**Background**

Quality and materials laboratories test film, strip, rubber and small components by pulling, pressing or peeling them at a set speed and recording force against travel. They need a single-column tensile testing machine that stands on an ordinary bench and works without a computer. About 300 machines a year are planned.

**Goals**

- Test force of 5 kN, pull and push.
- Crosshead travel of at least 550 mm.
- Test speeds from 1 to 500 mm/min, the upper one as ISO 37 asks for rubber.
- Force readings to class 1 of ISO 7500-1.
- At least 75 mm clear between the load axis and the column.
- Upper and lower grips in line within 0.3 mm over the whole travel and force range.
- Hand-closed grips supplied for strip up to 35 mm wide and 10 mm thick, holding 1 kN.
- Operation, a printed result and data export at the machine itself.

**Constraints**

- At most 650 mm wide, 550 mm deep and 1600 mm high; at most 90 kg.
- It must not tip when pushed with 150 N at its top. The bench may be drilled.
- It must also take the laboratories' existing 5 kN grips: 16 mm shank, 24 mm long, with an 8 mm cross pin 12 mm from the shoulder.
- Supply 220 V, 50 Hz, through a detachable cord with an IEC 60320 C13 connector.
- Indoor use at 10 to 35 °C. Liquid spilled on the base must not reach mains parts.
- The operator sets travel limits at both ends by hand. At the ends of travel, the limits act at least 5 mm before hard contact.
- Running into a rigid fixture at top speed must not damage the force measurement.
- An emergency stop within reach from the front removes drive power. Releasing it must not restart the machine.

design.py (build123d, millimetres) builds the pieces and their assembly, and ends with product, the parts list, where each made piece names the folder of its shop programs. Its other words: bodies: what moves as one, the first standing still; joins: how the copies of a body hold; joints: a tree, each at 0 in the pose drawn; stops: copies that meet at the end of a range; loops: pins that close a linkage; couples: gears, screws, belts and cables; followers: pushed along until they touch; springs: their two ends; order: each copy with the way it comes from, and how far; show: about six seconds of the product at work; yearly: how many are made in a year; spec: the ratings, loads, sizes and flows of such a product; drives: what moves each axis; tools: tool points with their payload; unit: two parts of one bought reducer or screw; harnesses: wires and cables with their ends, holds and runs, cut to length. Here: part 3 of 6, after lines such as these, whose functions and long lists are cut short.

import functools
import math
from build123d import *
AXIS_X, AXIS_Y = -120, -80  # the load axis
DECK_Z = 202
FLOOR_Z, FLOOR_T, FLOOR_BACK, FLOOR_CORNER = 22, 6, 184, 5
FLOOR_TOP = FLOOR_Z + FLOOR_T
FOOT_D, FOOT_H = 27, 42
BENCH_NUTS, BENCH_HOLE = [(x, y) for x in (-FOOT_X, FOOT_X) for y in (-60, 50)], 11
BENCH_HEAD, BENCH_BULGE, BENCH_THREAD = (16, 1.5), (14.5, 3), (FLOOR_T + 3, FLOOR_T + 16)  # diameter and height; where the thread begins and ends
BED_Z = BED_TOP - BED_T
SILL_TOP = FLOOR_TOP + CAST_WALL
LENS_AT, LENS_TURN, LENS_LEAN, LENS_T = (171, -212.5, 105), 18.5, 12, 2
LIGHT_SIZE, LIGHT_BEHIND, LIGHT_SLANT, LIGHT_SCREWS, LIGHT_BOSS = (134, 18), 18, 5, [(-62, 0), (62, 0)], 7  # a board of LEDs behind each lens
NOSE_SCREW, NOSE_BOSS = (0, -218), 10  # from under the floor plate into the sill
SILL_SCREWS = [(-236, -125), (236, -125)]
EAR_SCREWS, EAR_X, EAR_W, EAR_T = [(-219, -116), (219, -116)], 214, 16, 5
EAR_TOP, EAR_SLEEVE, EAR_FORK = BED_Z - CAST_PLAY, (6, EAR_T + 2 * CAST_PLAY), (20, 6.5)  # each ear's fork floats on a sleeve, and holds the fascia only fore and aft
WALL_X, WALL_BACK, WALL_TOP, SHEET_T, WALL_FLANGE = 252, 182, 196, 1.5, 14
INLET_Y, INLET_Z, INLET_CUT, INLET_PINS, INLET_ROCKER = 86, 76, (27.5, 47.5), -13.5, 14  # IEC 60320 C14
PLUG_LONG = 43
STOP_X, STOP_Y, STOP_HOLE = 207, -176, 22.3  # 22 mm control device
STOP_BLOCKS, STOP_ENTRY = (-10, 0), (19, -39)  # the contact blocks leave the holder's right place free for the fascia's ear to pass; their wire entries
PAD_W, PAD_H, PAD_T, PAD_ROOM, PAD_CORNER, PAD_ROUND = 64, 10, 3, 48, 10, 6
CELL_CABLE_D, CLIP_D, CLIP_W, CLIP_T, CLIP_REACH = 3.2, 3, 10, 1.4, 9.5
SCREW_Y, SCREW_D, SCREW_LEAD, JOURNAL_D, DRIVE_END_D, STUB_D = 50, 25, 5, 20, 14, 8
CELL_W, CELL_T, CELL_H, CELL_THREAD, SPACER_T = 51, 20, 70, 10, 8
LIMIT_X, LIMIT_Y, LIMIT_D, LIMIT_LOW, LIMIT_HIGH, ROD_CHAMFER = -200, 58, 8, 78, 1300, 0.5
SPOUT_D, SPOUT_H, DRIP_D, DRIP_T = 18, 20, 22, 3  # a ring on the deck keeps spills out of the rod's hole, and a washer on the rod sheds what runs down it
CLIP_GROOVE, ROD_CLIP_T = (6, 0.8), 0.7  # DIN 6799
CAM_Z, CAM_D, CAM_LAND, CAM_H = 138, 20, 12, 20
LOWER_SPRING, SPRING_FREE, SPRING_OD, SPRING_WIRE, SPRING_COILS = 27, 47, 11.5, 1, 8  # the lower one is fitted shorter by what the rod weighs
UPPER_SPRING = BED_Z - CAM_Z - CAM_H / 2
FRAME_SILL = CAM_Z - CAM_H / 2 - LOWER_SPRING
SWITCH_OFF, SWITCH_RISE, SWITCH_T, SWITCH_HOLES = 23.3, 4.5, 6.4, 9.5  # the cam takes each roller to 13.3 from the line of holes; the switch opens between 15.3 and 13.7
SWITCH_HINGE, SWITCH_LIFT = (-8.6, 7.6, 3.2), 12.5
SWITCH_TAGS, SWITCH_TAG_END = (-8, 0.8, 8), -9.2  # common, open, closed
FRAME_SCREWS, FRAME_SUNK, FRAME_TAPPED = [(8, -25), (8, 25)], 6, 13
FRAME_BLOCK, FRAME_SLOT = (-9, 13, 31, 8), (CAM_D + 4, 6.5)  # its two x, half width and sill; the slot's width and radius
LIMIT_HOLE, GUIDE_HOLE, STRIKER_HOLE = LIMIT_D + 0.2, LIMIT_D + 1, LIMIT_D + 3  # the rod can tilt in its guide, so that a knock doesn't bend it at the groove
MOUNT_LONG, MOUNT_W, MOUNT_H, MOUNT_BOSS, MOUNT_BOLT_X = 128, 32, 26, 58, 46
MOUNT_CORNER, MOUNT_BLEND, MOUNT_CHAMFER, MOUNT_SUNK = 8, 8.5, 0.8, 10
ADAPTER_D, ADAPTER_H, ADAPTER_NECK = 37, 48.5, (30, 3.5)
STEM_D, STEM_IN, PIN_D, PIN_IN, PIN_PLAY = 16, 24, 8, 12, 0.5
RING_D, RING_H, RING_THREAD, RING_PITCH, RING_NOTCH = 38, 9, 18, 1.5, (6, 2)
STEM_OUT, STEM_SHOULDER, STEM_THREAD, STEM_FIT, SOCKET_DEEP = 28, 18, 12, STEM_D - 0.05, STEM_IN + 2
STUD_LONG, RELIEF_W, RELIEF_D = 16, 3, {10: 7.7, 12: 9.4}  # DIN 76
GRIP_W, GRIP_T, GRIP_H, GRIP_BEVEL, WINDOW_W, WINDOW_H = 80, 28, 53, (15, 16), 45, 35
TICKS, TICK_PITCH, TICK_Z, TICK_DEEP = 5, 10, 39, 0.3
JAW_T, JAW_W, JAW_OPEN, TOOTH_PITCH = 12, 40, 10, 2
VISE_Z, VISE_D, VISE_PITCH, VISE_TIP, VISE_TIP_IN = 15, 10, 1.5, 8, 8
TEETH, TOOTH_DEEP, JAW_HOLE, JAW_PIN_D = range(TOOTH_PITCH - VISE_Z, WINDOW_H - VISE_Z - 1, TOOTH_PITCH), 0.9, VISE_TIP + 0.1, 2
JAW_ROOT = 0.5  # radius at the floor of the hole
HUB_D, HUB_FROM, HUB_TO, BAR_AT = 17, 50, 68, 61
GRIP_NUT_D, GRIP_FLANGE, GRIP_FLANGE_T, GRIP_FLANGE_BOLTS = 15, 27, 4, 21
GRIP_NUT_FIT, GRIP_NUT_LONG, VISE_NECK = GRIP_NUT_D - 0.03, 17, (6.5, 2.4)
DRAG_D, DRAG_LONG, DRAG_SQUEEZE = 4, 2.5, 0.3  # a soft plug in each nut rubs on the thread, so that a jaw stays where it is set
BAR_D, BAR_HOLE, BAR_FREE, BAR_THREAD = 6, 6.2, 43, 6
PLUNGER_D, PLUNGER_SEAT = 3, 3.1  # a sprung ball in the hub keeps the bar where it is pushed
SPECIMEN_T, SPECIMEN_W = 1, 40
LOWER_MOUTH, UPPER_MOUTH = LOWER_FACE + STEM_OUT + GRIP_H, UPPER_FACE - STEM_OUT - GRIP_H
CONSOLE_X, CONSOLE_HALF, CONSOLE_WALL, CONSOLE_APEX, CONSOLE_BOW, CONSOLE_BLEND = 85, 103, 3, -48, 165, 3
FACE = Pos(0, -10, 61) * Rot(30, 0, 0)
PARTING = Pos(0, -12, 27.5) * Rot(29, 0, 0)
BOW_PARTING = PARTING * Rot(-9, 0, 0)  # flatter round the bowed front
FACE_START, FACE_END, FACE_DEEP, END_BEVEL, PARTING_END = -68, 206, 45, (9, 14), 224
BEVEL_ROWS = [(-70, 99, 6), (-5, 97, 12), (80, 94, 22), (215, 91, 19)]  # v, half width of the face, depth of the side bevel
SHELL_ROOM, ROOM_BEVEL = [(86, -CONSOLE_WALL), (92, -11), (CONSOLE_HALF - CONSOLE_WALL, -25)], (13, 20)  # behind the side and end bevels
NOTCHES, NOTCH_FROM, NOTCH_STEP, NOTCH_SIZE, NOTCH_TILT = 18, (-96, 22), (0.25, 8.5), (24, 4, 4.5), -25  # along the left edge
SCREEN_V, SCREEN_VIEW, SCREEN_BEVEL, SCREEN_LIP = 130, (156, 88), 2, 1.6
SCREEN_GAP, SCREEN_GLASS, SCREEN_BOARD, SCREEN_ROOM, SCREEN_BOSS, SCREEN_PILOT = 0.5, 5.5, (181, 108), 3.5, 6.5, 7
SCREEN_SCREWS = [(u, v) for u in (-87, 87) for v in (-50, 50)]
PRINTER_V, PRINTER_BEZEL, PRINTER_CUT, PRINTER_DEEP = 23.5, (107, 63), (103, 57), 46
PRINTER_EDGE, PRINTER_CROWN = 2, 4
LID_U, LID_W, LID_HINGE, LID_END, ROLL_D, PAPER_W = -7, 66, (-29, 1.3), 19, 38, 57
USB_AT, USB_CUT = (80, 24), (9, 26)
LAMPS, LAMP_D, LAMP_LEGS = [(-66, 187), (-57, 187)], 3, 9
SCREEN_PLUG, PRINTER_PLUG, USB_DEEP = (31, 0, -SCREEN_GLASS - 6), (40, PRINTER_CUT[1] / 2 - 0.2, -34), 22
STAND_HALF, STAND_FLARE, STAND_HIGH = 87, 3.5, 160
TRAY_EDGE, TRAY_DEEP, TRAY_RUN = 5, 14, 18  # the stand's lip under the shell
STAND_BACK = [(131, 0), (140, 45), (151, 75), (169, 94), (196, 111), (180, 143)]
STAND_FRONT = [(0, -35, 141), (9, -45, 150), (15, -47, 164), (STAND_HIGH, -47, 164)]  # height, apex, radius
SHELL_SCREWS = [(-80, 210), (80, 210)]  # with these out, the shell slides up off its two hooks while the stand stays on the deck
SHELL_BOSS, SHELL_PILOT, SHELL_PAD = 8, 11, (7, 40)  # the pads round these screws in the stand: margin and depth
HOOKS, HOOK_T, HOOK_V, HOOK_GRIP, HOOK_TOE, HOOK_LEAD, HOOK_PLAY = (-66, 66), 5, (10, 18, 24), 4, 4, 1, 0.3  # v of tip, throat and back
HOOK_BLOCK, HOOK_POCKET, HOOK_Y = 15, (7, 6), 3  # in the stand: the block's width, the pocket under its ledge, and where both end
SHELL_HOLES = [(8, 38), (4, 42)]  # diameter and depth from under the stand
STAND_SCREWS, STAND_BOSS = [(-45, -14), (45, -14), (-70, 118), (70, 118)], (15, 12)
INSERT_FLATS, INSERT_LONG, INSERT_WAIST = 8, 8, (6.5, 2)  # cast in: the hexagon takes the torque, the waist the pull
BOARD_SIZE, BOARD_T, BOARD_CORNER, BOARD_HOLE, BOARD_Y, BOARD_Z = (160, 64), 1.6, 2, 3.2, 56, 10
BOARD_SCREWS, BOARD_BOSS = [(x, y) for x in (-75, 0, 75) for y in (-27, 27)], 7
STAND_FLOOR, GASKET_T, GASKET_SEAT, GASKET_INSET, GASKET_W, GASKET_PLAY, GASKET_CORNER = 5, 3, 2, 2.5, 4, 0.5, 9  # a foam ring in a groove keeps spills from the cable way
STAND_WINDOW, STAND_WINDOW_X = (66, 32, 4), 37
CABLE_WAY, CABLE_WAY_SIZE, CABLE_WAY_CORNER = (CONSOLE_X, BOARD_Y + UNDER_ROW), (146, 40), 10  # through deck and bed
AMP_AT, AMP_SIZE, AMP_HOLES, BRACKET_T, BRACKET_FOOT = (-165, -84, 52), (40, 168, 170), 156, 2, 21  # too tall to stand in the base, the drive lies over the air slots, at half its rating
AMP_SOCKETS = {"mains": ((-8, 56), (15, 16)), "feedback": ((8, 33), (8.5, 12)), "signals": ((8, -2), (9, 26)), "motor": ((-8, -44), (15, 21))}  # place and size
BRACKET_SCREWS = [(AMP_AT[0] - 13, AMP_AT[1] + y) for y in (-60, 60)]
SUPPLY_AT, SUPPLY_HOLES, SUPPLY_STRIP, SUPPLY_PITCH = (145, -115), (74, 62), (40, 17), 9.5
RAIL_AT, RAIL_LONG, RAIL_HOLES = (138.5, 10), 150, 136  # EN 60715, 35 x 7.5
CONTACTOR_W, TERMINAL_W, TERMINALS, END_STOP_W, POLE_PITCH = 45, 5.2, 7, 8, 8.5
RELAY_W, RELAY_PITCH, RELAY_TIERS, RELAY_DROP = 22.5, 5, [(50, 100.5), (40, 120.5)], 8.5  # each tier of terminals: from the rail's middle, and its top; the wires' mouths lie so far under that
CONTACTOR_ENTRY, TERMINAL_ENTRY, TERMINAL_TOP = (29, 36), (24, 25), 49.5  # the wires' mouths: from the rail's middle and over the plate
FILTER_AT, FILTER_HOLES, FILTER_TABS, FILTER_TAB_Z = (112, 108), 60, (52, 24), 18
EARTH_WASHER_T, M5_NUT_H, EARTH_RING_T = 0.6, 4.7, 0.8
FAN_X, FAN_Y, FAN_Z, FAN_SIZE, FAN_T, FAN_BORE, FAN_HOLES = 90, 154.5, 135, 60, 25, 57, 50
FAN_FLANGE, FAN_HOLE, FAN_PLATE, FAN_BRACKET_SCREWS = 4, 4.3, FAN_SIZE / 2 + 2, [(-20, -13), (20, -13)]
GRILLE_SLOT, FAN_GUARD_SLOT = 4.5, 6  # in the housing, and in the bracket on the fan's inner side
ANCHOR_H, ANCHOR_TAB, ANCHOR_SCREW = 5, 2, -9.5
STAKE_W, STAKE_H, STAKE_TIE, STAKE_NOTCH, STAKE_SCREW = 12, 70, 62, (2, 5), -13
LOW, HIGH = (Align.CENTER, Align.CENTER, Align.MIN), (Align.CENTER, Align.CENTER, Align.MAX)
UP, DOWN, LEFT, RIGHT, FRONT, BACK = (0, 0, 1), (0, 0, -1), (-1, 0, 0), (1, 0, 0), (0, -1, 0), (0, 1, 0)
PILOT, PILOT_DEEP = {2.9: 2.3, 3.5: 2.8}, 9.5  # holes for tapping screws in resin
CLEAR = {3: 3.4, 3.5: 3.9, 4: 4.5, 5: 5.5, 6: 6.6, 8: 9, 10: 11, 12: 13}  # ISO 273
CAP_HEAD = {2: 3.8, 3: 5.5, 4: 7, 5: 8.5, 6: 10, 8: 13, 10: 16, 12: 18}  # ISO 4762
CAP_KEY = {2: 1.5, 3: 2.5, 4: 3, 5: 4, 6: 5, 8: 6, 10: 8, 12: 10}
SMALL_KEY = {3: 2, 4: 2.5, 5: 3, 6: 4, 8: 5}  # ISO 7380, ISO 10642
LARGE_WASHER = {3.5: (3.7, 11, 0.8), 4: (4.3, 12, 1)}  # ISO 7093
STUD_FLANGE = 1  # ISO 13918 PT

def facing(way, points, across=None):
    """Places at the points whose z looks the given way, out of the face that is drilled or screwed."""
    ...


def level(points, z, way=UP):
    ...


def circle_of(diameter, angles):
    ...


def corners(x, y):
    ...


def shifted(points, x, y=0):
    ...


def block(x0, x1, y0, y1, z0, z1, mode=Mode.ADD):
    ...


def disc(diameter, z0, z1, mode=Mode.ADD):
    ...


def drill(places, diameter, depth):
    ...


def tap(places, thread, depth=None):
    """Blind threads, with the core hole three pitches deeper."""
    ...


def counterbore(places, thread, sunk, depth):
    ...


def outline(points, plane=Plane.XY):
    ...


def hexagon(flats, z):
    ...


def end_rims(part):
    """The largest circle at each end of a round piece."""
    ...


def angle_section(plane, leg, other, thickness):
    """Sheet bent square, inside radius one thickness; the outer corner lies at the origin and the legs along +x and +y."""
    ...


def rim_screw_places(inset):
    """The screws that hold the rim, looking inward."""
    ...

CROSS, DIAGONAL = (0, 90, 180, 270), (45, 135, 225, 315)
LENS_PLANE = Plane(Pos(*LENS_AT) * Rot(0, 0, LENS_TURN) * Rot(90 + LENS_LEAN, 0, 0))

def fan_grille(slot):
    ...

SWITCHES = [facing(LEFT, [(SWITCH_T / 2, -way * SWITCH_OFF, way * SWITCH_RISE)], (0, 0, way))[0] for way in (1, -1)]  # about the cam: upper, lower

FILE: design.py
def make_switch_frame():
    """Hangs under the bed, guides the limit rod and carries both switches; the origin is the cam's middle."""
    top, sill, (near, far, half, foot) = BED_Z - CAM_Z, FRAME_SILL - CAM_Z, FRAME_BLOCK
    with BuildPart() as frame:
        block(near, far, -half, half, sill - foot, top)
        block(near, SWITCH_T / 2, -half, half, sill, top, Mode.SUBTRACT)
        with BuildSketch(Plane.YZ):
            with Locations((0, sill)):
                RectangleRounded(FRAME_SLOT[0], 2 * (top - sill), FRAME_SLOT[1], align=(Align.CENTER, Align.MIN))
        extrude(amount=far, mode=Mode.SUBTRACT)
        disc(LIMIT_HOLE, sill - foot, sill, Mode.SUBTRACT)
        tap(level(FRAME_SCREWS, top), 4, FRAME_TAPPED)
        drill([switch * p for switch in SWITCHES for p in level(circle_of(SWITCH_HOLES, (0, 180)), 0)], 2, 10)
    return frame.part


def make_switch_case():
    with BuildPart() as case:
        block(-9.9, 9.9, -2.9, 7.3, 0, SWITCH_T)
        with Locations(*[(x, SWITCH_TAG_END / 2, SWITCH_T / 2) for x in SWITCH_TAGS]):
            Box(0.5, -SWITCH_TAG_END, 3.2)  # solder tags
        with Locations(SWITCH_HINGE):
            Cylinder(0.65, 3.8, mode=Mode.SUBTRACT)
        drill(level(circle_of(SWITCH_HOLES, (0, 180)), SWITCH_T), 2.35, SWITCH_T)
    return case.part


def make_switch_lever():
    with BuildPart() as lever:
        with Locations(Location(SWITCH_HINGE, (0, 0, SWITCH_LIFT))):
            Cylinder(0.6, 3.6)
            block(0, 16, -0.15, 0.15, -1.8, 1.8)
            block(15, 17, -0.15, 3.4, -1.8, 1.8)
            with Locations((16, 3.4, 0)):
                Cylinder(2.4, 3)  # roller
    return lever.part


# ================================================================ load string
def mount_plan(play=0):
    with BuildSketch() as plan:
        Rectangle(MOUNT_LONG, MOUNT_W)
        fillet(plan.vertices(), MOUNT_CORNER)
        Circle(MOUNT_BOSS / 2)
        fillet(plan.vertices().filter_by(lambda v: abs(v.X) < MOUNT_BOSS / 2), MOUNT_BLEND)
        if play:
            offset(amount=play)
    return plan.sketch


def make_lower_mount():
    with BuildPart() as mount:
        extrude(mount_plan(), MOUNT_H)
        chamfer(mount.edges().group_by(Axis.Z)[-1], MOUNT_CHAMFER)
        counterbore(level([(-MOUNT_BOLT_X, 0), (MOUNT_BOLT_X, 0)], MOUNT_H), 10, MOUNT_SUNK, MOUNT_H)
        disc(CELL_THREAD, 0, MOUNT_H, Mode.SUBTRACT)
    return mount.part


def make_adapter():
    """z = 0 is the socket's mouth; the stud points up."""
    neck_d, neck_h = ADAPTER_NECK
    with BuildPart() as adapter:
        disc(ADAPTER_D, 0, ADAPTER_H - neck_h)
        chamfer(end_rims(adapter), 1)
        disc(neck_d, 0, ADAPTER_H)
        disc(RELIEF_D[CELL_THREAD], 0, ADAPTER_H + RELIEF_W)
        disc(CELL_THREAD, ADAPTER_H + RELIEF_W, ADAPTER_H + STUD_LONG)
        chamfer(end_rims(adapter)[1], 1.2)
        disc(STEM_D, 0, SOCKET_DEEP, Mode.SUBTRACT)
        chamfer(adapter.edges().group_by(Axis.Z)[0].sort_by(SortBy.RADIUS)[0], 0.5)
        drill(facing(FRONT, [(0, -ADAPTER_D / 2, PIN_IN)]), PIN_D, ADAPTER_D)
    return adapter.part


def make_grip_stem():
    """z = 0 lies at the adapter's mouth. The grip is turned on the stud until it faces its mate, and locked there by a nut."""
    with BuildPart() as stem:
        disc(STEM_FIT, -STEM_SHOULDER, STEM_IN)
        disc(RING_THREAD, -STEM_SHOULDER, -1)
        disc(RELIEF_D[STEM_THREAD], -STEM_SHOULDER - RELIEF_W, 0)
        disc(STEM_THREAD, -STEM_OUT - STUD_LONG, -STEM_SHOULDER - RELIEF_W)
        chamfer(end_rims(stem), 1.2)
        drill(facing(FRONT, [(0, -STEM_D / 2, PIN_IN - PIN_PLAY / 2)]), PIN_D + PIN_PLAY, STEM_D)  # the lock ring takes up the play
    return stem.part


def make_lock_ring():
    with BuildPart() as ring:
        disc(RING_D, -RING_H, 0)
        chamfer(end_rims(ring), 1)
        disc(RING_THREAD, -RING_H, 0, Mode.SUBTRACT)
        with PolarLocations(RING_D / 2, 4):
            Box(2 * RING_NOTCH[1], RING_NOTCH[0], 2 * RING_H, mode=Mode.SUBTRACT)  # for a hook spanner
    return ring.part


def make_cross_pin():
    with BuildPart() as pin:
        disc(10, 0, 4)
        disc(PIN_D - 0.05, -53, 0)
        chamfer(end_rims(pin), 1)
        with Locations((0, 1 - PIN_D / 2, -ADAPTER_D - 1.5)):
            Sphere(1.5)  # spring-loaded ball
    return pin.part


def grip_outline():
    (run, drop), half = GRIP_BEVEL, GRIP_W / 2
    return outline([(-half, 0), (half, 0), (half, GRIP_H - drop), (half - run, GRIP_H), (run - half, GRIP_H), (-half, GRIP_H - drop)], Plane.XZ)


def make_grip_body():
    """z = 0 is the mouth, the stem goes on top."""
    half = GRIP_W / 2
    with BuildPart() as body:
        extrude(grip_outline(), GRIP_T / 2, both=True)
        Box(WINDOW_W, GRIP_T, WINDOW_H, align=LOW, mode=Mode.SUBTRACT)
        with BuildSketch(Plane.XZ.offset(GRIP_T / 2)):  # ticks to centre the specimen by
            with Locations((0, TICK_Z)):
                with GridLocations(TICK_PITCH, 1, TICKS, 1):
                    SlotOverall(4, 1, rotation=90)
        extrude(amount=-TICK_DEEP, mode=Mode.SUBTRACT)
        disc(STEM_THREAD, WINDOW_H, GRIP_H, Mode.SUBTRACT)
        for way in (LEFT, RIGHT):
            side = facing(way, [(way[0] * half, 0, VISE_Z)], UP)[0]
            drill([side], GRIP_NUT_D, half)
            tap([side * p for p in level(circle_of(GRIP_FLANGE_BOLTS, DIAGONAL), 0)], 3)
    return body.part


DRAG_SEAT = facing(RIGHT, [(GRIP_NUT_D / 2, 0, -GRIP_NUT_LONG / 2)])[0]


def make_grip_nut():
    with BuildPart() as nut:
        disc(GRIP_FLANGE, 0, GRIP_FLANGE_T)
        disc(GRIP_NUT_FIT, -GRIP_NUT_LONG, 0)
        chamfer(end_rims(nut), 0.4)
        disc(VISE_D, -GRIP_NUT_LONG, GRIP_FLANGE_T, Mode.SUBTRACT)
        drill(level(circle_of(GRIP_FLANGE_BOLTS, DIAGONAL), GRIP_FLANGE_T), CLEAR[3], GRIP_FLANGE_T)
        drill([DRAG_SEAT], DRAG_D, GRIP_NUT_D / 2)
    return nut.part


def make_drag_plug():
    with BuildPart() as plug:
        disc(DRAG_D, 0, DRAG_LONG)
    return plug.part


JAW_BACK = SPECIMEN_T / 2 + JAW_T
JAW_PIN, JAW_PIN_LONG, JAW_PIN_WAY = (4.3, JAW_BACK - 3.5), 16, 2.5  # keeps the screw's tip; a punch drives it in and out through the wider ways
JAW_PIN_MOUTHS = [(facing(way, [(way[0] * x, *JAW_PIN)]), x - JAW_PIN_LONG / 2) for way, x in ((LEFT, VISE_Z), (RIGHT, WINDOW_H - VISE_Z))]
JAW_PIN_SEAT = facing(LEFT, [(-JAW_PIN_LONG / 2, *JAW_PIN)])


def make_jaw():
    """z runs along the grip screw from the specimen's middle, x toward the heel."""
    heel, face = WINDOW_H - VISE_Z - 0.1, SPECIMEN_T / 2
    with BuildPart() as jaw:
        block(-VISE_Z, heel, -JAW_W / 2, JAW_W / 2, face, JAW_BACK)
        with BuildSketch(Plane.XZ):
            with Locations(*[(x, face) for x in TEETH]):
                RegularPolygon(TOOTH_DEEP, 4)  # serrations
        extrude(amount=JAW_W / 2, both=True, mode=Mode.SUBTRACT)
        disc(JAW_HOLE, JAW_BACK - VISE_TIP_IN, JAW_BACK, Mode.SUBTRACT)
        fillet(end_rims(jaw)[0], JAW_ROOT)
        drill(JAW_PIN_SEAT, JAW_PIN_D, JAW_PIN_LONG)
        for mouth, depth in JAW_PIN_MOUTHS:
            drill(mouth, JAW_PIN_WAY, depth)
    return jaw.part


def make_grip_screw():
    with BuildPart() as screw:
        disc(HUB_D, HUB_FROM, HUB_TO)
        chamfer(end_rims(screw), 1)
        disc(VISE_D, JAW_BACK + 0.5, HUB_FROM - RELIEF_W)
        chamfer(end_rims(screw)[0], 1)
        disc(RELIEF_D[VISE_D], JAW_BACK, HUB_FROM)
        disc(VISE_TIP, JAW_BACK - VISE_TIP_IN, JAW_BACK + 0.5)
        chamfer(end_rims(screw)[0], 0.5)
        with BuildSketch(Plane.XZ):  # the round-bottomed groove for the jaw's pin
            with Locations((VISE_NECK[0] / 2, JAW_PIN[1])):
                RectangleRounded(VISE_TIP, VISE_NECK[1], JAW_PIN_D / 2, align=(Align.MIN, Align.CENTER))
        revolve(axis=Axis.Z, mode=Mode.SUBTRACT)
        drill(facing(RIGHT, [(HUB_D / 2, 0, BAR_AT)]), BAR_HOLE, HUB_D)
        disc(PLUNGER_SEAT, BAR_AT, HUB_TO, Mode.SUBTRACT)
        with Locations((0, 0, JAW_BACK - VISE_TIP_IN)):
            Cone(1.25, 0, 1.25, align=LOW, mode=Mode.SUBTRACT)  # centre hole
    return screw.part


def make_handle_bar():
    with BuildPart() as bar:
        disc(BAR_D, -BAR_THREAD, BAR_FREE + BAR_THREAD)
        chamfer(end_rims(bar), 0.6)
    return bar.part


def make_bar_plunger():
    long = HUB_TO - BAR_AT - BAR_D / 2
    with BuildPart() as plunger:
        disc(PLUNGER_D, 0.3 - long, 0)
        with Locations((0, 0, 1 - long)):
            Sphere(1)
    return plunger.part


def make_specimen():
    with BuildPart() as strip:
        Box(SPECIMEN_T, SPECIMEN_W, UPPER_MOUTH - LOWER_MOUTH + 2 * WINDOW_H, align=LOW)
    return strip.part


# ================================================================ console
def console_bow(inset):
    """Trims to the bowed, upright front."""
    with Locations((0, CONSOLE_APEX + CONSOLE_BOW)):
        Cylinder(CONSOLE_BOW - inset, 400, rotation=(0, 0, 90), mode=Mode.INTERSECT)


def end_bevel(run, drop):
    extrude(outline([(FACE_END - run, 0), (FACE_END, -drop), (FACE_END, 0)], Plane.YZ), CONSOLE_HALF, both=True, mode=Mode.SUBTRACT)


def shell_body():
    with BuildPart() as bevels:
        for v, half, deep in BEVEL_ROWS:
            run = CONSOLE_HALF - half
            with BuildSketch(Plane.XZ.offset(-v)):
                Polygon((half - run / 4, deep / 4), (CONSOLE_HALF + run / 4, -1.25 * deep), (CONSOLE_HALF + 10, deep / 4), align=None)
        loft()
        mirror(about=Plane.YZ)
    with BuildPart() as slab:
        block(-CONSOLE_HALF, CONSOLE_HALF, FACE_START, FACE_END, -FACE_DEEP, 0)
        end_bevel(*END_BEVEL)
        add(bevels.part, mode=Mode.SUBTRACT)
    with BuildPart() as body:
        add(FACE * slab.part)
        console_bow(0)
        split(bisect_by=Plane(PARTING), keep=Keep.TOP)
        fillet(body.edges() - body.faces().sort_by(PARTING.z_axis)[0].edges(), CONSOLE_BLEND)
        split(bisect_by=Plane(BOW_PARTING), keep=Keep.TOP)
    return body.part


def shell_hooks():
    """Two ribs that reach down past the parting; the toe of each slides forward under a ledge of the stand."""
    (tip, throat, back), top = HOOK_V, -HOOK_GRIP - HOOK_PLAY
    hook = [(tip, FACE_DEEP), (tip, 0), (throat, 0), (throat, top), (tip + 2 * HOOK_LEAD, top), (tip, top - HOOK_LEAD), (tip, top - HOOK_TOE), (back, top - HOOK_TOE), (back, FACE_DEEP)]
    with BuildPart() as hooks:
        for u in HOOKS:
            extrude(PARTING * outline(hook, Plane.YZ.offset(u)), HOOK_T / 2, both=True)
        split(bisect_by=Plane(FACE).offset(-CONSOLE_WALL / 2), keep=Keep.BOTTOM)
    return hooks.part


def make_console_shell():
    side, glass = [*SHELL_ROOM, (SHELL_ROOM[-1][0], -FACE_DEEP)], -CONSOLE_WALL - SCREEN_GAP - SCREEN_GLASS
    with BuildPart() as slab:
        extrude(outline(side + [(-u, w) for u, w in side[::-1]], Plane.XZ.offset(-FACE_START)), FACE_END - CONSOLE_WALL - FACE_START, BACK)
        end_bevel(*ROOM_BEVEL)
        drill(level(shifted(SCREEN_SCREWS, 0, SCREEN_V), 0), SCREEN_BOSS, -glass)  # leaves the screen's bosses
        with Locations((0, SCREEN_V, glass)):
            Box(SCREEN_BOARD[0] + 1, SCREEN_BOARD[1] + 1, SCREEN_ROOM, align=HIGH)
    with BuildPart() as room:
        add(FACE * slab.part)
        console_bow(CONSOLE_WALL)
        drill([PARTING * p for p in level(SHELL_SCREWS, 0, DOWN)], SHELL_BOSS, FACE_DEEP)  # leaves the bosses for the stand's screws
    with BuildPart() as shell:
        add(shell_body())
        add(room.part, mode=Mode.SUBTRACT)
        add(shell_hooks())
        for w, grown in ((-CONSOLE_WALL, 0), (SCREEN_LIP - CONSOLE_WALL, 0), (0, 2 * SCREEN_BEVEL)):
            with BuildSketch(Plane(FACE * Pos(0, SCREEN_V, w))):
                Rectangle(SCREEN_VIEW[0] + grown, SCREEN_VIEW[1] + grown)
        loft(ruled=True, mode=Mode.SUBTRACT)
        with BuildSketch(Plane(FACE)):
            with Locations((0, PRINTER_V)):
                Rectangle(*PRINTER_CUT)
            with Locations(USB_AT):
                Rectangle(*USB_CUT)
            with Locations(*LAMPS):
                Circle(LAMP_D / 2)
        extrude(amount=-CONSOLE_WALL, mode=Mode.SUBTRACT)
        with Locations(*[FACE * Pos(Vector(NOTCH_FROM) + Vector(NOTCH_STEP) * k) * Rot(0, NOTCH_TILT, 0) for k in range(NOTCHES)]):
            Box(*NOTCH_SIZE, mode=Mode.SUBTRACT)
        drill([FACE * p for p in level(shifted(SCREEN_SCREWS, 0, SCREEN_V), glass, DOWN)], PILOT[2.9], SCREEN_PILOT)
        drill([PARTING * p for p in level(SHELL_SCREWS, 0, DOWN)], PILOT[3.5], SHELL_PILOT)
    return shell.part


def stand_body(wall):
    """The stand's outside, or with a wall its room."""
    half, flare, lip = STAND_HALF - wall, STAND_HIGH * math.tan(math.radians(STAND_FLARE)), CONSOLE_HALF - wall
    back = [(y - 1.2 * wall, z + wall / 2 * (k > 2)) for k, (y, z) in enumerate(STAND_BACK)]
    side = [(lip - TRAY_RUN, wall - TRAY_DEEP), (lip, wall / 3 - TRAY_EDGE), (lip, TRAY_EDGE)]
    with BuildPart() as tray:
        extrude(outline(side + [(-u, w) for u, w in side[::-1]], Plane.XZ.offset(wall - PARTING_END)), PARTING_END - FACE_START, FRONT)
        if not wall:
            fillet(tray.edges().group_by(Axis.Y)[-1].filter_by(Axis.X, reverse=True), CONSOLE_BLEND)
    with BuildPart() as body:
        with BuildSketch(Plane.YZ):
            with BuildLine():
                Polyline(*back[3:], (FACE_START, back[-1][1]), (FACE_START, 0), *back[:2])
                ThreePointArc(*back[1:4])
            make_face()
        extrude(amount=CONSOLE_HALF, both=True)
        extrude(outline([(-half, wall), (half, wall), (half + flare, STAND_HIGH), (-half - flare, STAND_HIGH)], Plane.XZ), PARTING_END, both=True, mode=Mode.INTERSECT)
        if not wall:
            fillet(body.edges().filter_by(Axis.X, reverse=True).filter_by(lambda edge: edge.center().Y > back[0][0]), CONSOLE_BLEND)
        add(PARTING * tray.part)
        for z, apex, bow in STAND_FRONT:
            with BuildSketch(Plane((0, apex + bow, z + wall), BACK, UP)):
                Circle(bow - wall)
        loft(ruled=True, mode=Mode.INTERSECT)
    return body.part


SHELL_HOLE_MOUTHS = [PARTING * p for p in level(SHELL_SCREWS, -SHELL_HOLES[-1][1], DOWN)]
INSERT_SEATS = level(STAND_SCREWS, 0, DOWN)


def stand_inserts():
    return each(INSERT_SEATS, make_insert())


def gasket_plan(play=0):
    """A ring just inside the stand's foot, round its screws and windows."""
    _, apex, bow = STAND_FRONT[0]
    with BuildSketch() as foot:
        with Locations((0, apex + bow)):
            Circle(bow)
        with Locations((0, STAND_BACK[0][0])):
            Rectangle(2 * STAND_HALF, 2 * bow, align=(Align.CENTER, Align.MAX), mode=Mode.INTERSECT)
        fillet(foot.vertices(), GASKET_CORNER)
    with BuildSketch() as ring:
        offset(foot.sketch, play - GASKET_INSET, mode=Mode.ADD)
        offset(foot.sketch, -GASKET_INSET - GASKET_W - play, mode=Mode.SUBTRACT)
    return ring.sketch


def make_stand_gasket():
    with BuildPart() as gasket:
        extrude(gasket_plan(), GASKET_T, UP)
    return gasket.part

def stand_casting():
    board, (margin, pad_deep) = shifted(BOARD_SCREWS, 0, BOARD_Y), SHELL_PAD
    with BuildPart() as pockets:  # cored up through the floor
        with Locations(*[(u, HOOK_Y - HOOK_POCKET[1] / 2) for u in HOOKS]):
            Box(*HOOK_POCKET, STAND_HIGH, align=LOW)
        split(bisect_by=Plane(PARTING).offset(-HOOK_GRIP), keep=Keep.BOTTOM)
    with BuildPart() as room:
        add(stand_body(CONSOLE_WALL))
        split(bisect_by=Plane.XY.offset(STAND_FLOOR))
        drill(level(STAND_SCREWS, STAND_BOSS[1]), *STAND_BOSS)  # leaves the bosses for inserts, board and shell
        drill(level(board, BOARD_Z), BOARD_BOSS, BOARD_Z)
        for u in HOOKS:
            block(u - HOOK_BLOCK / 2, u + HOOK_BLOCK / 2, CONSOLE_APEX, HOOK_Y, 0, STAND_HIGH, Mode.SUBTRACT)
        with Locations(PARTING):
            for u, v in SHELL_SCREWS:
                block(u - math.copysign(margin, u), math.copysign(CONSOLE_HALF, u), v - margin, PARTING_END, -pad_deep, TRAY_EDGE, Mode.SUBTRACT)
    with BuildPart() as above:
        block(-2 * CONSOLE_HALF, 2 * CONSOLE_HALF, FACE_START, PARTING_END, 0, STAND_HIGH)
        for parting in (PARTING, BOW_PARTING):
            split(bisect_by=Plane(parting), keep=Keep.TOP)
    with BuildPart() as stand:
        add(stand_body(0))
        add(room.part, mode=Mode.SUBTRACT)
        add(above.part, mode=Mode.SUBTRACT)
        with BuildSketch():
            with Locations((-STAND_WINDOW_X, CABLE_WAY[1]), (STAND_WINDOW_X, CABLE_WAY[1])):
                RectangleRounded(*STAND_WINDOW)  # for the plugs from the base
        extrude(amount=STAND_FLOOR, mode=Mode.SUBTRACT)
        add(pockets.part, mode=Mode.SUBTRACT)
        extrude(gasket_plan(GASKET_PLAY), GASKET_SEAT, UP, mode=Mode.SUBTRACT)
        drill(INSERT_SEATS, CLEAR[5], INSERT_LONG + 1.5)
        add(stand_inserts(), mode=Mode.SUBTRACT)
        drill(level(board, BOARD_Z), PILOT[2.9], BOARD_Z)
    return stand.part


def make_console_stand():
    with BuildPart() as stand:
        add(stand_casting())
        for diameter, depth in SHELL_HOLES:
            drill(SHELL_HOLE_MOUTHS, diameter, depth)
    return stand.part


def bare_board(size, screws):
    with BuildPart() as board:
        with BuildSketch():
            RectangleRounded(*size, BOARD_CORNER)
            with Locations(*screws):
                Circle(BOARD_HOLE / 2, mode=Mode.SUBTRACT)
        extrude(amount=BOARD_T)
    return board.part


def make_control_board():
    return bare_board(BOARD_SIZE, BOARD_SCREWS)


def make_light_board():
    return bare_board(LIGHT_SIZE, LIGHT_SCREWS)


def make_screen():
    with BuildPart() as screen:
        Box(165, 100, SCREEN_GLASS, align=HIGH)
        with Locations((0, 0, -SCREEN_GLASS)):
            Box(*SCREEN_BOARD, BOARD_T, align=HIGH)
            Box(90, 50, 6, align=HIGH)  # its controller
        with Locations(SCREEN_PLUG):
            Box(12.6, 6, 8, mode=Mode.SUBTRACT)  # socket, JST XH
        drill(level(SCREEN_SCREWS, -SCREEN_GLASS), BOARD_HOLE, BOARD_T)
    return screen.part


def snaps(half, panel, wide):
    """Two barbs that spring out behind a panel."""
    for side in (-1, 1):
        extrude(outline([(side * (half - 0.5), -panel - 0.1), (side * (half + 0.7), -panel - 0.1), (side * (half - 0.5), -panel - 7)], Plane.XZ), wide / 2, both=True)


def printer_face():
    """The crowned section that bezel and lid share."""
    half = PRINTER_BEZEL[1] / 2
    with BuildSketch(Plane.YZ) as section:
        with BuildLine():
            Polyline((-half, PRINTER_EDGE), (-half, 0), (half, 0), (half, PRINTER_EDGE))
            SagittaArc((half, PRINTER_EDGE), (-half, PRINTER_EDGE), -PRINTER_CROWN)
        make_face()
    return section.sketch


def make_printer():
    top = PRINTER_EDGE + PRINTER_CROWN
    with BuildPart() as printer:
        extrude(printer_face(), PRINTER_BEZEL[0] / 2, both=True)
        fillet(printer.edges().filter_by(Axis.Z), 3)
        Box(PRINTER_CUT[0] - 0.4, PRINTER_CUT[1] - 0.4, PRINTER_DEEP, align=HIGH)
        snaps(PRINTER_CUT[0] / 2, CONSOLE_WALL, 16)
        block(LID_U - LID_W / 2 - 0.3, LID_U + LID_W / 2 + 0.3, -PRINTER_BEZEL[1], LID_END + 2.5, 0, top, Mode.SUBTRACT)  # the lid's seat and the paper slot
        block(LID_U - 29, LID_U + 29, -22, LID_END + 2.5, -ROLL_D - 2, 0, Mode.SUBTRACT)
        block(29, 40, 21, 27, 2.5, top, Mode.SUBTRACT)  # release
        drill(level([(33, -1)], top), 8, 0.7)  # feed key
        drill(level([(33, -11)], top), 3, 2)  # lamp
        with Locations(PRINTER_PLUG):
            Box(15.1, 10, 6, mode=Mode.SUBTRACT)  # socket, JST XH
    return printer.part


def make_printer_lid():
    v, w = LID_HINGE
    with BuildPart() as lid:
        extrude(Pos(LID_U, 0) * printer_face(), LID_W / 2, both=True)
        block(-LID_W, LID_W, v, LID_END, 0, 2 * PRINTER_CROWN, Mode.INTERSECT)
        with Locations(*facing(RIGHT, [(LID_U, v, w)])):
            Cylinder(w, LID_W)  # knuckle
    return lid.part


def make_usb_socket():
    with BuildPart() as socket:
        with BuildSketch():
            RectangleRounded(15, 37, 2)
        extrude(amount=2)
        Box(10, 28, 4, align=LOW)  # its dust cap
        chamfer(socket.edges().group_by(Axis.Z)[-1], 1)
        Box(USB_CUT[0] - 0.4, USB_CUT[1] - 0.4, USB_DEEP, align=HIGH)
        snaps(USB_CUT[0] / 2, CONSOLE_WALL, 8)
    return socket.part


def make_lamp():
    with BuildPart() as lamp:
        disc(LAMP_D, 0, 3.8)
        fillet(lamp.edges().sort_by(Axis.Z)[-1], 1.2)
        disc(3.8, -1, 0)
        with GridLocations(2.54, 1, 2, 1):
            Box(0.5, 0.5, LAMP_LEGS, align=HIGH)  # legs
    return lamp.part


# ================================================================ bought electrical units and feet
def make_stop_body():
    with BuildPart() as body:
        disc(28, 0, 10)
        fillet(end_rims(body)[1], 1.2)
        disc(22, -13, 0)
        disc(23.3, 4, 10, Mode.SUBTRACT)
    return body.part


def make_stop_head():
    with BuildPart() as head:
        with BuildSketch(Plane.XZ) as section:
            with BuildLine():
                Polyline((0, 30), (0, 9), (11.5, 9), (11.5, 15))
                ThreePointArc((11.5, 15), (9.2, 19.5), (12, 22.5))  # the coved neck
                Polyline((12, 22.5), (17.5, 22.5), (17.5, 28))
                RadiusArc((17.5, 28), (0, 30), -78)
            make_face()
            fillet(section.vertices().group_by(Axis.X)[-1], 2.5)
        revolve(axis=Axis.Z)
    return head.part


def make_stop_contacts():
    with BuildPart() as contacts:
        block(-14.5, 14.5, -14.5, 14.5, -19, -13)
        with Locations(*[(x, 0) for x in STOP_BLOCKS]):
            block(-4.85, 4.85, -STOP_ENTRY[0], STOP_ENTRY[0], -47, -19)
        with Locations(*[(x, side * STOP_ENTRY[0], STOP_ENTRY[1]) for x in STOP_BLOCKS for side in (-1, 1)]):
            Box(4.5, 12, 4.5, mode=Mode.SUBTRACT)  # wire entries
    return contacts.part


COUPLER_PINS = [(-7, INLET_PINS - 2), (7, INLET_PINS - 2), (0, INLET_PINS + 2)]  # live, neutral, earth
SWITCH_TABS, INLET_DEEP = shifted(corners(10, 8), 0, INLET_ROCKER), 24


def make_inlet():
    with BuildPart() as inlet:
        with BuildSketch():
            RectangleRounded(31, 51.5, 2)
        extrude(amount=3)
        Box(INLET_CUT[0] - 0.4, INLET_CUT[1] - 0.4, INLET_DEEP, align=HIGH)
        snaps(INLET_CUT[0] / 2, SHEET_T, 8)
        extrude(coupler_face(0.3), 16.5, DOWN, mode=Mode.SUBTRACT)
        with Locations(*level(COUPLER_PINS, -14)):
            Box(2, 4, 15.5, align=LOW)
        with Locations(*level(COUPLER_PINS + SWITCH_TABS, -INLET_DEEP)):
            Box(0.8, 4.8, 16)  # tabs
        block(-9.6, 9.6, INLET_ROCKER - 6.5, INLET_ROCKER + 6.5, -6, 3, Mode.SUBTRACT)
        with BuildSketch(Plane.XY.offset(3)):  # fuse drawer
            Rectangle(24, 8)
            Rectangle(23, 7, mode=Mode.SUBTRACT)
        extrude(amount=-1.5, mode=Mode.SUBTRACT)
    return inlet.part


def coupler_face(play):
    x, y = 12 + play, 8 + play
    return outline(shifted([(-x, -y), (x, -y), (x, y - 5), (x - 5, y), (5 - x, y), (-x, y - 5)], 0, INLET_PINS), Plane.XY.offset(3))


def make_rocker():
    with BuildPart() as rocker:
        extrude(outline([(-8.8, 3.2), (0, 1.8), (8.8, 3.2), (8.2, -3), (-8.2, -3)], Plane.XZ), 6.3, both=True)
    return rocker.part


def make_mains_plug():
    with BuildPart() as plug:
        extrude(coupler_face(0.25), 16.5, DOWN)
        with Locations(*level(COUPLER_PINS, -14)):
            Box(1.94, 4, 16, align=LOW, mode=Mode.SUBTRACT)  # the contacts grip the pins
        for z, wide, thick in ((3, 24, 17), (16, 22, 16), (22, 15, 13)):
            with BuildSketch(Plane((0, INLET_PINS, z))):
                RectangleRounded(wide, thick, 3)
        loft(ruled=True)
        with Locations((0, INLET_PINS)):
            disc(9, 22, PLUG_LONG)
            for k in range(4):
                disc(16 - 1.6 * k, 23.5 + 5 * k, 26.5 + 5 * k)  # ribs of the sleeve
    return plug.part


def make_drive_bracket():
    high = AMP_AT[2] - FLOOR_TOP
    with BuildPart() as bracket:
        extrude(angle_section(Plane((0, 0, 0), LEFT, BACK), BRACKET_FOOT, high + AMP_SIZE[0] / 2, BRACKET_T), AMP_SIZE[1] / 2, both=True)
        drill(level(shifted(BRACKET_SCREWS, -AMP_AT[0], -AMP_AT[1]), BRACKET_T), CLEAR[4], BRACKET_T)
        drill(facing(RIGHT, [(0, y, high) for y in (-AMP_HOLES / 2, AMP_HOLES / 2)]), CLEAR[4], BRACKET_T)
    return bracket.part


def make_servo_drive():
    wide, high, deep = AMP_SIZE
    with BuildPart() as drive:
        Box(wide, high, 3, align=LOW)
        Box(wide, high - 25, deep, align=LOW)
        with GridLocations(5, 1, 7, 1):
            block(-1.4, 1.4, -high, high, 5, 47, Mode.SUBTRACT)  # air ways of the heat sink
        for at, size in AMP_SOCKETS.values():
            with Locations((*at, deep)):
                Box(*size, 8, align=HIGH, mode=Mode.SUBTRACT)
                Box(1, size[1] - 5, 8, align=HIGH)  # the row of contacts
        drill(level(circle_of(AMP_HOLES, (90, 270)), 3), 5, 3)
    return drive.part


def make_power_supply():
    with BuildPart() as supply:
        Box(99, 82, 4, align=LOW)
        block(-49.5, 32.5, -41, 41, 0, 30)
        with Locations((SUPPLY_STRIP[0], 0)):
            Box(15, 50, SUPPLY_STRIP[1], align=LOW)
            with GridLocations(1, SUPPLY_PITCH, 1, 6):
                Box(15, 1.5, 25, align=LOW)  # barriers between the five terminals
        with Locations((-8.5, 0, 30)):
            with GridLocations(8, 1, 8, 1):
                Box(4, 60, 2, mode=Mode.SUBTRACT)  # vents
        drill(level(corners(*SUPPLY_HOLES), 0, DOWN), 3, 3)
    return supply.part


def make_mains_filter():
    with BuildPart() as can:
        Box(FILTER_TABS[0], 45, 30, align=LOW)
        fillet(can.edges().filter_by(Axis.Z), 3)
        Box(14, FILTER_HOLES + 10, 1, align=LOW)
        with Locations(*[(x, y, FILTER_TAB_Z) for x, y in [*corners(*FILTER_TABS), (FILTER_TABS[0] / 2, 0)]]):
            Box(18, 6.3, 0.8)  # tabs
        drill(level(circle_of(FILTER_HOLES, (90, 270)), 1), CLEAR[4], 1)
    return can.part


def make_din_rail():
    with BuildPart() as rail:
        half = [(13.5, 0), (13.5, 6.5), (17.5, 6.5), (17.5, 7.5), (12.5, 7.5), (12.5, 1)]
        extrude(outline([*half, *[(-y, z) for y, z in half[::-1]]], Plane.YZ), RAIL_LONG / 2, both=True)
        drill(level(circle_of(RAIL_HOLES, (0, 180)), 1), CLEAR[4], 1)
    return rail.part


def rail_device(wide, half, top, front, shoulder):
    """z = 0 is the plate under the rail."""
    block(-wide / 2, wide / 2, -half, half, 2, shoulder)
    block(-wide / 2, wide / 2, -front / 2, front / 2, 2, top)
    block(-wide, wide, -16, 16, 0, 7.5, Mode.SUBTRACT)
    block(-wide, wide, -17.6, 17.6, 6.3, 7.5, Mode.SUBTRACT)


def screw_clamps(poles, entry, apart, top):
    """A mouth for the wire on both sides of each pole, and the funnel to its screw."""
    with Locations((0, 0, entry[1])):
        with GridLocations(POLE_PITCH, 2 * entry[0], poles, 2):
            Box(3.8, 16, 6, mode=Mode.SUBTRACT)
    with Locations((0, 0, top)):
        with GridLocations(POLE_PITCH, apart, poles, 2):
            Cylinder(1.9, 16, mode=Mode.SUBTRACT)


def make_contactor():
    with BuildPart() as contactor:
        rail_device(CONTACTOR_W, CONTACTOR_ENTRY[0], 80.5, 35, 58.5)
        screw_clamps(5, CONTACTOR_ENTRY, 47, 58.5)  # coil, three poles, auxiliary contact
    return contactor.part


def make_safety_relay():
    """Its push-in terminals need no retightening; each has its release in the side, over the wire's mouth, so no tool comes from above."""
    (half, shoulder), (nose_half, top) = RELAY_TIERS
    with BuildPart() as relay:
        rail_device(RELAY_W, half, top, 2 * nose_half, shoulder)
        for y, z in RELAY_TIERS:
            for drop, size in ((RELAY_DROP, (3.8, 16, 6)), (3, (3, 6, 2))):  # mouth and release
                with Locations((0, 0, z - drop)):
                    with GridLocations(RELAY_PITCH, 2 * y, 4, 2):
                        Box(*size, mode=Mode.SUBTRACT)
    return relay.part


def make_terminal():
    with BuildPart() as terminal:
        rail_device(TERMINAL_W, TERMINAL_ENTRY[0], TERMINAL_TOP, 33, 39)
        screw_clamps(1, TERMINAL_ENTRY, 24, TERMINAL_TOP)
        drill(level([(0, 0)], TERMINAL_TOP), 2.3, 16)  # for a bridge
    return terminal.part


def make_terminal_bridge():
    with BuildPart() as bridge:
        Box(2 * TERMINAL_W - 1, 4, 3, align=LOW)
        with GridLocations(TERMINAL_W, 1, 2, 1):
            disc(2.3, -15, 0)
    return bridge.part


def make_end_stop():
    with BuildPart() as stop:
        rail_device(END_STOP_W, 22, 35.5, 20, 25.5)
    return stop.part


def make_tie_anchor():
    """The cable runs along x over the bridge at the origin."""
    with BuildPart() as anchor:
        block(ANCHOR_SCREW - 4.5, 0, -4.75, 4.75, 0, ANCHOR_TAB)
        fillet(anchor.edges().filter_by(Axis.Z).group_by(Axis.X)[0], 4)
        Box(10, 9.5, ANCHOR_H, align=LOW)
        Box(5.2, 9.5, ANCHOR_H / 2, align=LOW, mode=Mode.SUBTRACT)
        drill(level([(ANCHOR_SCREW, 0)], ANCHOR_TAB), 4.3, ANCHOR_TAB)
    return anchor.part


def make_cable_post():
    """An upright strip whose face looks along x, notched for a cable tie."""
    deep, high = STAKE_NOTCH
    with BuildPart() as post:
        extrude(angle_section(Plane((0, 0, 0), LEFT, BACK), BRACKET_FOOT, STAKE_H, BRACKET_T), STAKE_W / 2, both=True)
        with Locations((0, -STAKE_W / 2, STAKE_TIE), (0, STAKE_W / 2, STAKE_TIE)):
            Box(2 * BRACKET_T, 2 * deep, high, mode=Mode.SUBTRACT)
        drill(level([(STAKE_SCREW, 0)], BRACKET_T), CLEAR[4], BRACKET_T)
    return post.part


def make_cable_clip(bore, reach):
    """The cable runs along y."""
    rise = bore / 2 + CLIP_T
    with BuildPart() as clip:
        with BuildSketch(Plane.XZ):
            Rectangle(reach + CLIP_W / 2, 2 * CLIP_T, align=Align.MIN)
            with Locations((0, rise)):
                Circle(rise)
                Circle(bore / 2, mode=Mode.SUBTRACT)
        extrude(amount=CLIP_W / 2, both=True)
        fillet(clip.edges().filter_by(Axis.Z).group_by(Axis.X)[-1], 4)
        drill(level([(reach, 0)], 2 * CLIP_T), 4.4, 2 * CLIP_T)
    return clip.part


def fan_holes():
    with BuildSketch() as holes:
        add(fan_grille(FAN_GUARD_SLOT))
        with Locations(*corners(FAN_HOLES, FAN_HOLES)):
            Circle(CLEAR[4] / 2)
    return holes.sketch


def make_fan_bracket():
    """Hangs under the bed, holds the fan just inside the housing's grille, and guards its inner side."""
    with BuildPart() as bracket:
        extrude(angle_section(Plane((0, 0, 0), FRONT, RIGHT), BRACKET_FOOT, BED_Z - FAN_Z + FAN_PLATE, BRACKET_T), FAN_PLATE, both=True)
        extrude(Plane((0, 0, FAN_Z - BED_Z), RIGHT, FRONT) * fan_holes(), BRACKET_T, FRONT, mode=Mode.SUBTRACT)
        drill(level(FAN_BRACKET_SCREWS, 0), CLEAR[4], BRACKET_T)
    return bracket.part


def make_fan_frame():
    with BuildPart() as frame:
        with BuildSketch(Plane.XY, Plane.XY.offset(FAN_T - FAN_FLANGE)):
            RectangleRounded(FAN_SIZE, FAN_SIZE, 4)
        extrude(amount=FAN_FLANGE)
        disc(FAN_SIZE - 0.4, 0, FAN_T)
        disc(FAN_BORE, 0, FAN_T, Mode.SUBTRACT)
        disc(31, 0, 3)
        with PolarLocations(22, 3, 90):
            Box(15, 3, 3, align=LOW)  # struts
        disc(8, 3, 15)
        drill(level(corners(FAN_HOLES, FAN_HOLES), FAN_T), FAN_HOLE, FAN_T)
    return frame.part


def make_fan_rotor():
    with BuildPart() as rotor:
        disc(31, 3.3, 23)
        with Locations(*[Rot(0, 0, k * 360 / 7) * Pos(20.5, 0, 13.5) * Rot(50, 0, 0) for k in range(7)]):
            Box(13, 18, 1)
        disc(8.2, 3, 15.3, Mode.SUBTRACT)
    return rotor.part


def make_foot():
    with BuildPart() as foot:
        with BuildSketch(Plane.XZ) as section:
            Polygon((0, 0), (FOOT_D / 2, 0), (FOOT_D / 2, 5), (10, 6), (9, 8.5), (4, 11), (4, FOOT_H), (0, FOOT_H), align=None)
            fillet(section.vertices().group_by(Axis.X)[-1], 1.5)
        revolve(axis=Axis.Z)
    return foot.part


# ================================================================ standard parts
@functools.cache
def make_cap_screw(thread, length):  # ISO 4762
    with BuildPart() as screw:
        disc(CAP_HEAD[thread], 0, thread)
        disc(thread, -length, 0)
        chamfer(end_rims(screw), min(0.6, thread / 10))
        extrude(hexagon(CAP_KEY[thread], thread), -0.55 * thread, mode=Mode.SUBTRACT)
    return screw.part


@functools.cache
def make_button_screw(thread, length):  # ISO 7380
    rim, high = 0.95 * thread, 0.55 * thread
    with BuildPart() as screw:
        with BuildSketch(Plane.XZ):
            with BuildLine():
                Polyline((0.42 * thread, high), (0, high), (0, -length), (thread / 2, -length), (thread / 2, 0), (rim, 0), (rim, 0.15 * high))
                RadiusArc((rim, 0.15 * high), (0.42 * thread, high), -thread)
            make_face()
        revolve(axis=Axis.Z)
        extrude(hexagon(SMALL_KEY[thread], high), -0.6 * high, mode=Mode.SUBTRACT)
    return screw.part


@functools.cache
def make_sunk_screw(thread, length):  # ISO 10642
    with BuildPart() as screw:
        Cone(thread / 2, 1.12 * thread, 0.62 * thread, align=HIGH)
        disc(thread, -length, 0)
        extrude(hexagon(SMALL_KEY[thread], 0), -0.4 * thread, mode=Mode.SUBTRACT)
    return screw.part


@functools.cache
def make_set_screw(thread, length):  # ISO 4026
    with BuildPart() as screw:
        disc(thread, -length, 0)
        chamfer(end_rims(screw)[0], thread / 10)
        extrude(hexagon(thread / 2, 0), -thread / 2, mode=Mode.SUBTRACT)
    return screw.part


@functools.cache
def make_tapping_screw(thread, length):
    with BuildPart() as screw:
        disc(1.9 * thread, 0, 0.83 * thread)
        fillet(end_rims(screw)[1], 0.35 * thread)
        disc(thread, 0.8 * thread - length, 0)
        with Locations((0, 0, -length)):
            Cone(thread / 10, thread / 2, 0.8 * thread, align=LOW)
        with Locations(Pos(0, 0, 0.83 * thread), Location((0, 0, 0.83 * thread), (0, 0, 90))):
            Box(thread, thread / 4, thread, mode=Mode.SUBTRACT)
    return screw.part


def make_thumb_screw():  # DIN 464 M4 x 10
    with BuildPart() as screw:
        disc(16, 6, 9.5)
        chamfer(end_rims(screw), 0.4)
        disc(8, 0, 6)
        disc(4, -10, 0)
    return screw.part


@functools.cache
def make_nut(thread, flats, high):
    with BuildPart() as nut:
        extrude(hexagon(flats, 0), high)
        disc(thread, 0, high, Mode.SUBTRACT)
    return nut.part


def make_dome_nut():  # DIN 1587 M6
    with BuildPart() as nut:
        disc(9.5, 0, 12)
        fillet(end_rims(nut)[1], 4.5)
        extrude(hexagon(10, 0), 4.8)
        disc(6, 0, 7.2, Mode.SUBTRACT)
    return nut.part


@functools.cache
def make_dowel(diameter, length):  # ISO 2338
    with BuildPart() as pin:
        disc(diameter, 0, length)
        chamfer(end_rims(pin), diameter / 10)
    return pin.part


@functools.cache
def make_ring(bore, outside, high):
    """A washer, a bearing's ring, a roll, or a coil spring as the tube that it fills."""
    with BuildPart() as ring:
        disc(outside, 0, high)
        disc(bore, 0, high, Mode.SUBTRACT)
    return ring.part


def make_upper_limit_spring():
    return make_ring(SPRING_OD - 2 * SPRING_WIRE, SPRING_OD, UPPER_SPRING)


def make_lower_limit_spring():
    return make_ring(SPRING_OD - 2 * SPRING_WIRE, SPRING_OD, LOWER_SPRING)


def make_rod_spout():
    return make_ring(LIMIT_D + 2, SPOUT_D, SPOUT_H)


def make_rod_clip():  # DIN 6799 6
    with BuildPart() as clip:
        disc(12, 0, ROD_CLIP_T)
        disc(CLIP_GROOVE[0], 0, ROD_CLIP_T, Mode.SUBTRACT)
        block(0, 6, -2.6, 2.6, 0, ROD_CLIP_T, Mode.SUBTRACT)
    return clip.part


def make_spring_pin():  # ISO 8752, as fitted
    with BuildPart() as pin:
        disc(JAW_PIN_D, -JAW_PIN_LONG, 0)
        chamfer(end_rims(pin), 0.2)
        disc(JAW_PIN_D - 0.8, -JAW_PIN_LONG, 0, Mode.SUBTRACT)
        block(0, JAW_PIN_D, -0.1, 0.1, -JAW_PIN_LONG, 0, Mode.SUBTRACT)
    return pin.part


def make_stop_nut():  # nylon insert, ISO 10511 M4
    with BuildPart() as nut:
        disc(6.6, 0, 5)
        fillet(end_rims(nut)[1], 0.45)
        extrude(hexagon(7, 0), 3.2)
        disc(4, 0, 5, Mode.SUBTRACT)
    return nut.part


def make_toothed_washer():  # DIN 6798 A 5.3, pressed flat
    with BuildPart() as washer:
        disc(10, 0, EARTH_WASHER_T)
        disc(5.3, 0, EARTH_WASHER_T, Mode.SUBTRACT)
        with PolarLocations(5, 11):
            Box(2.4, 0.4, 2 * EARTH_WASHER_T, mode=Mode.SUBTRACT)
    return washer.part


def make_weld_stud(thread, length):  # ISO 13918 PT
    with BuildPart() as stud:
        disc(thread + 1.5, 0, STUD_FLANGE)
        disc(thread, 0, length)
    return stud.part


def make_bench_nut():  # closed rivet nut M8, as set
    (head, head_t), (bulge, bulge_t), (start, end) = BENCH_HEAD, BENCH_BULGE, BENCH_THREAD
    with BuildPart() as nut:
        disc(bulge, FLOOR_T, FLOOR_T + bulge_t)
        fillet(end_rims(nut), 1)
        disc(head, -head_t, 0)
        disc(BENCH_HOLE, 0, end + 2)
        chamfer(end_rims(nut), 0.5)
        disc(8, start, end, Mode.SUBTRACT)
        disc(CLEAR[8], -head_t, start, Mode.SUBTRACT)
    return nut.part


def make_grease_nipple():  # DIN 71412 A M6
    with BuildPart() as nipple:
        disc(6, -5.5, 0)
        chamfer(end_rims(nipple)[0], 0.6)
        extrude(Rot(0, 0, 30) * hexagon(7, 0), 3)
        revolve(outline([(0, 3), (3, 3), (2.45, 4.4), (2.45, 5.8), (3.25, 6.8), (3.25, 7.9), (1.6, 10.5), (0, 10.5)], Plane.XZ), Axis.Z)
        disc(2, 10, 10.5, Mode.SUBTRACT)
        with Locations((0, 0, 9.6)):
            Sphere(0.9)  # the ball that closes it
        disc(2.5, -5.5, 3, Mode.SUBTRACT)
    return nipple.part


def make_insert():
    waist, wide = INSERT_WAIST
    with BuildPart() as insert:
        disc(waist, -INSERT_LONG, 0)
        for z, way in ((0, DOWN), (-INSERT_LONG, UP)):
            extrude(hexagon(INSERT_FLATS, z), (INSERT_LONG - wide) / 2, way)
        disc(5, -INSERT_LONG, 0, Mode.SUBTRACT)
    return insert.part


# ================================================================ places
def each(places, piece):
    return [place * piece for place in places]


def within(frames, places):
    return [frame * place for frame in frames for place in places]


def on_column(points, z, way=UP):
    return level(shifted(points, AXIS_X), z, way)


def on_screw(z, way=UP, points=((0, 0),)):
    return level(shifted(points, AXIS_X, SCREW_Y), z, way)


def on_rod(z):
    return Pos(LIMIT_X, LIMIT_Y, z)


def on_axis(z):
    return Pos(AXIS_X, AXIS_Y, z)


LUG_Z = FLOOR_Z + FLOOR_T / 2
LENSES = [Pos(-LENS_AT[0], *LENS_AT[1:]) * Rot(0, 0, -LENS_TURN) * Rot(90 + LENS_LEAN, 180, 0), LENS_PLANE.offset(-LENS_T).location]
FASCIA_WASHERS = level(SILL_SCREWS, SILL_TOP) + level(EAR_SCREWS, BED_Z - EAR_SLEEVE[1], DOWN)
FASCIA_SCREWS = within(FASCIA_WASHERS, [Pos(0, 0, LARGE_WASHER[4][2])])
COVER_WASHERS = rim_screw_places(SHEET_T) + level([NOSE_SCREW], FLOOR_Z, DOWN)
COVER_SCREWS = within(COVER_WASHERS, [Pos(0, 0, LARGE_WASHER[3.5][2])])
STOP = Pos(STOP_X, STOP_Y, DECK_Z + PAD_H)
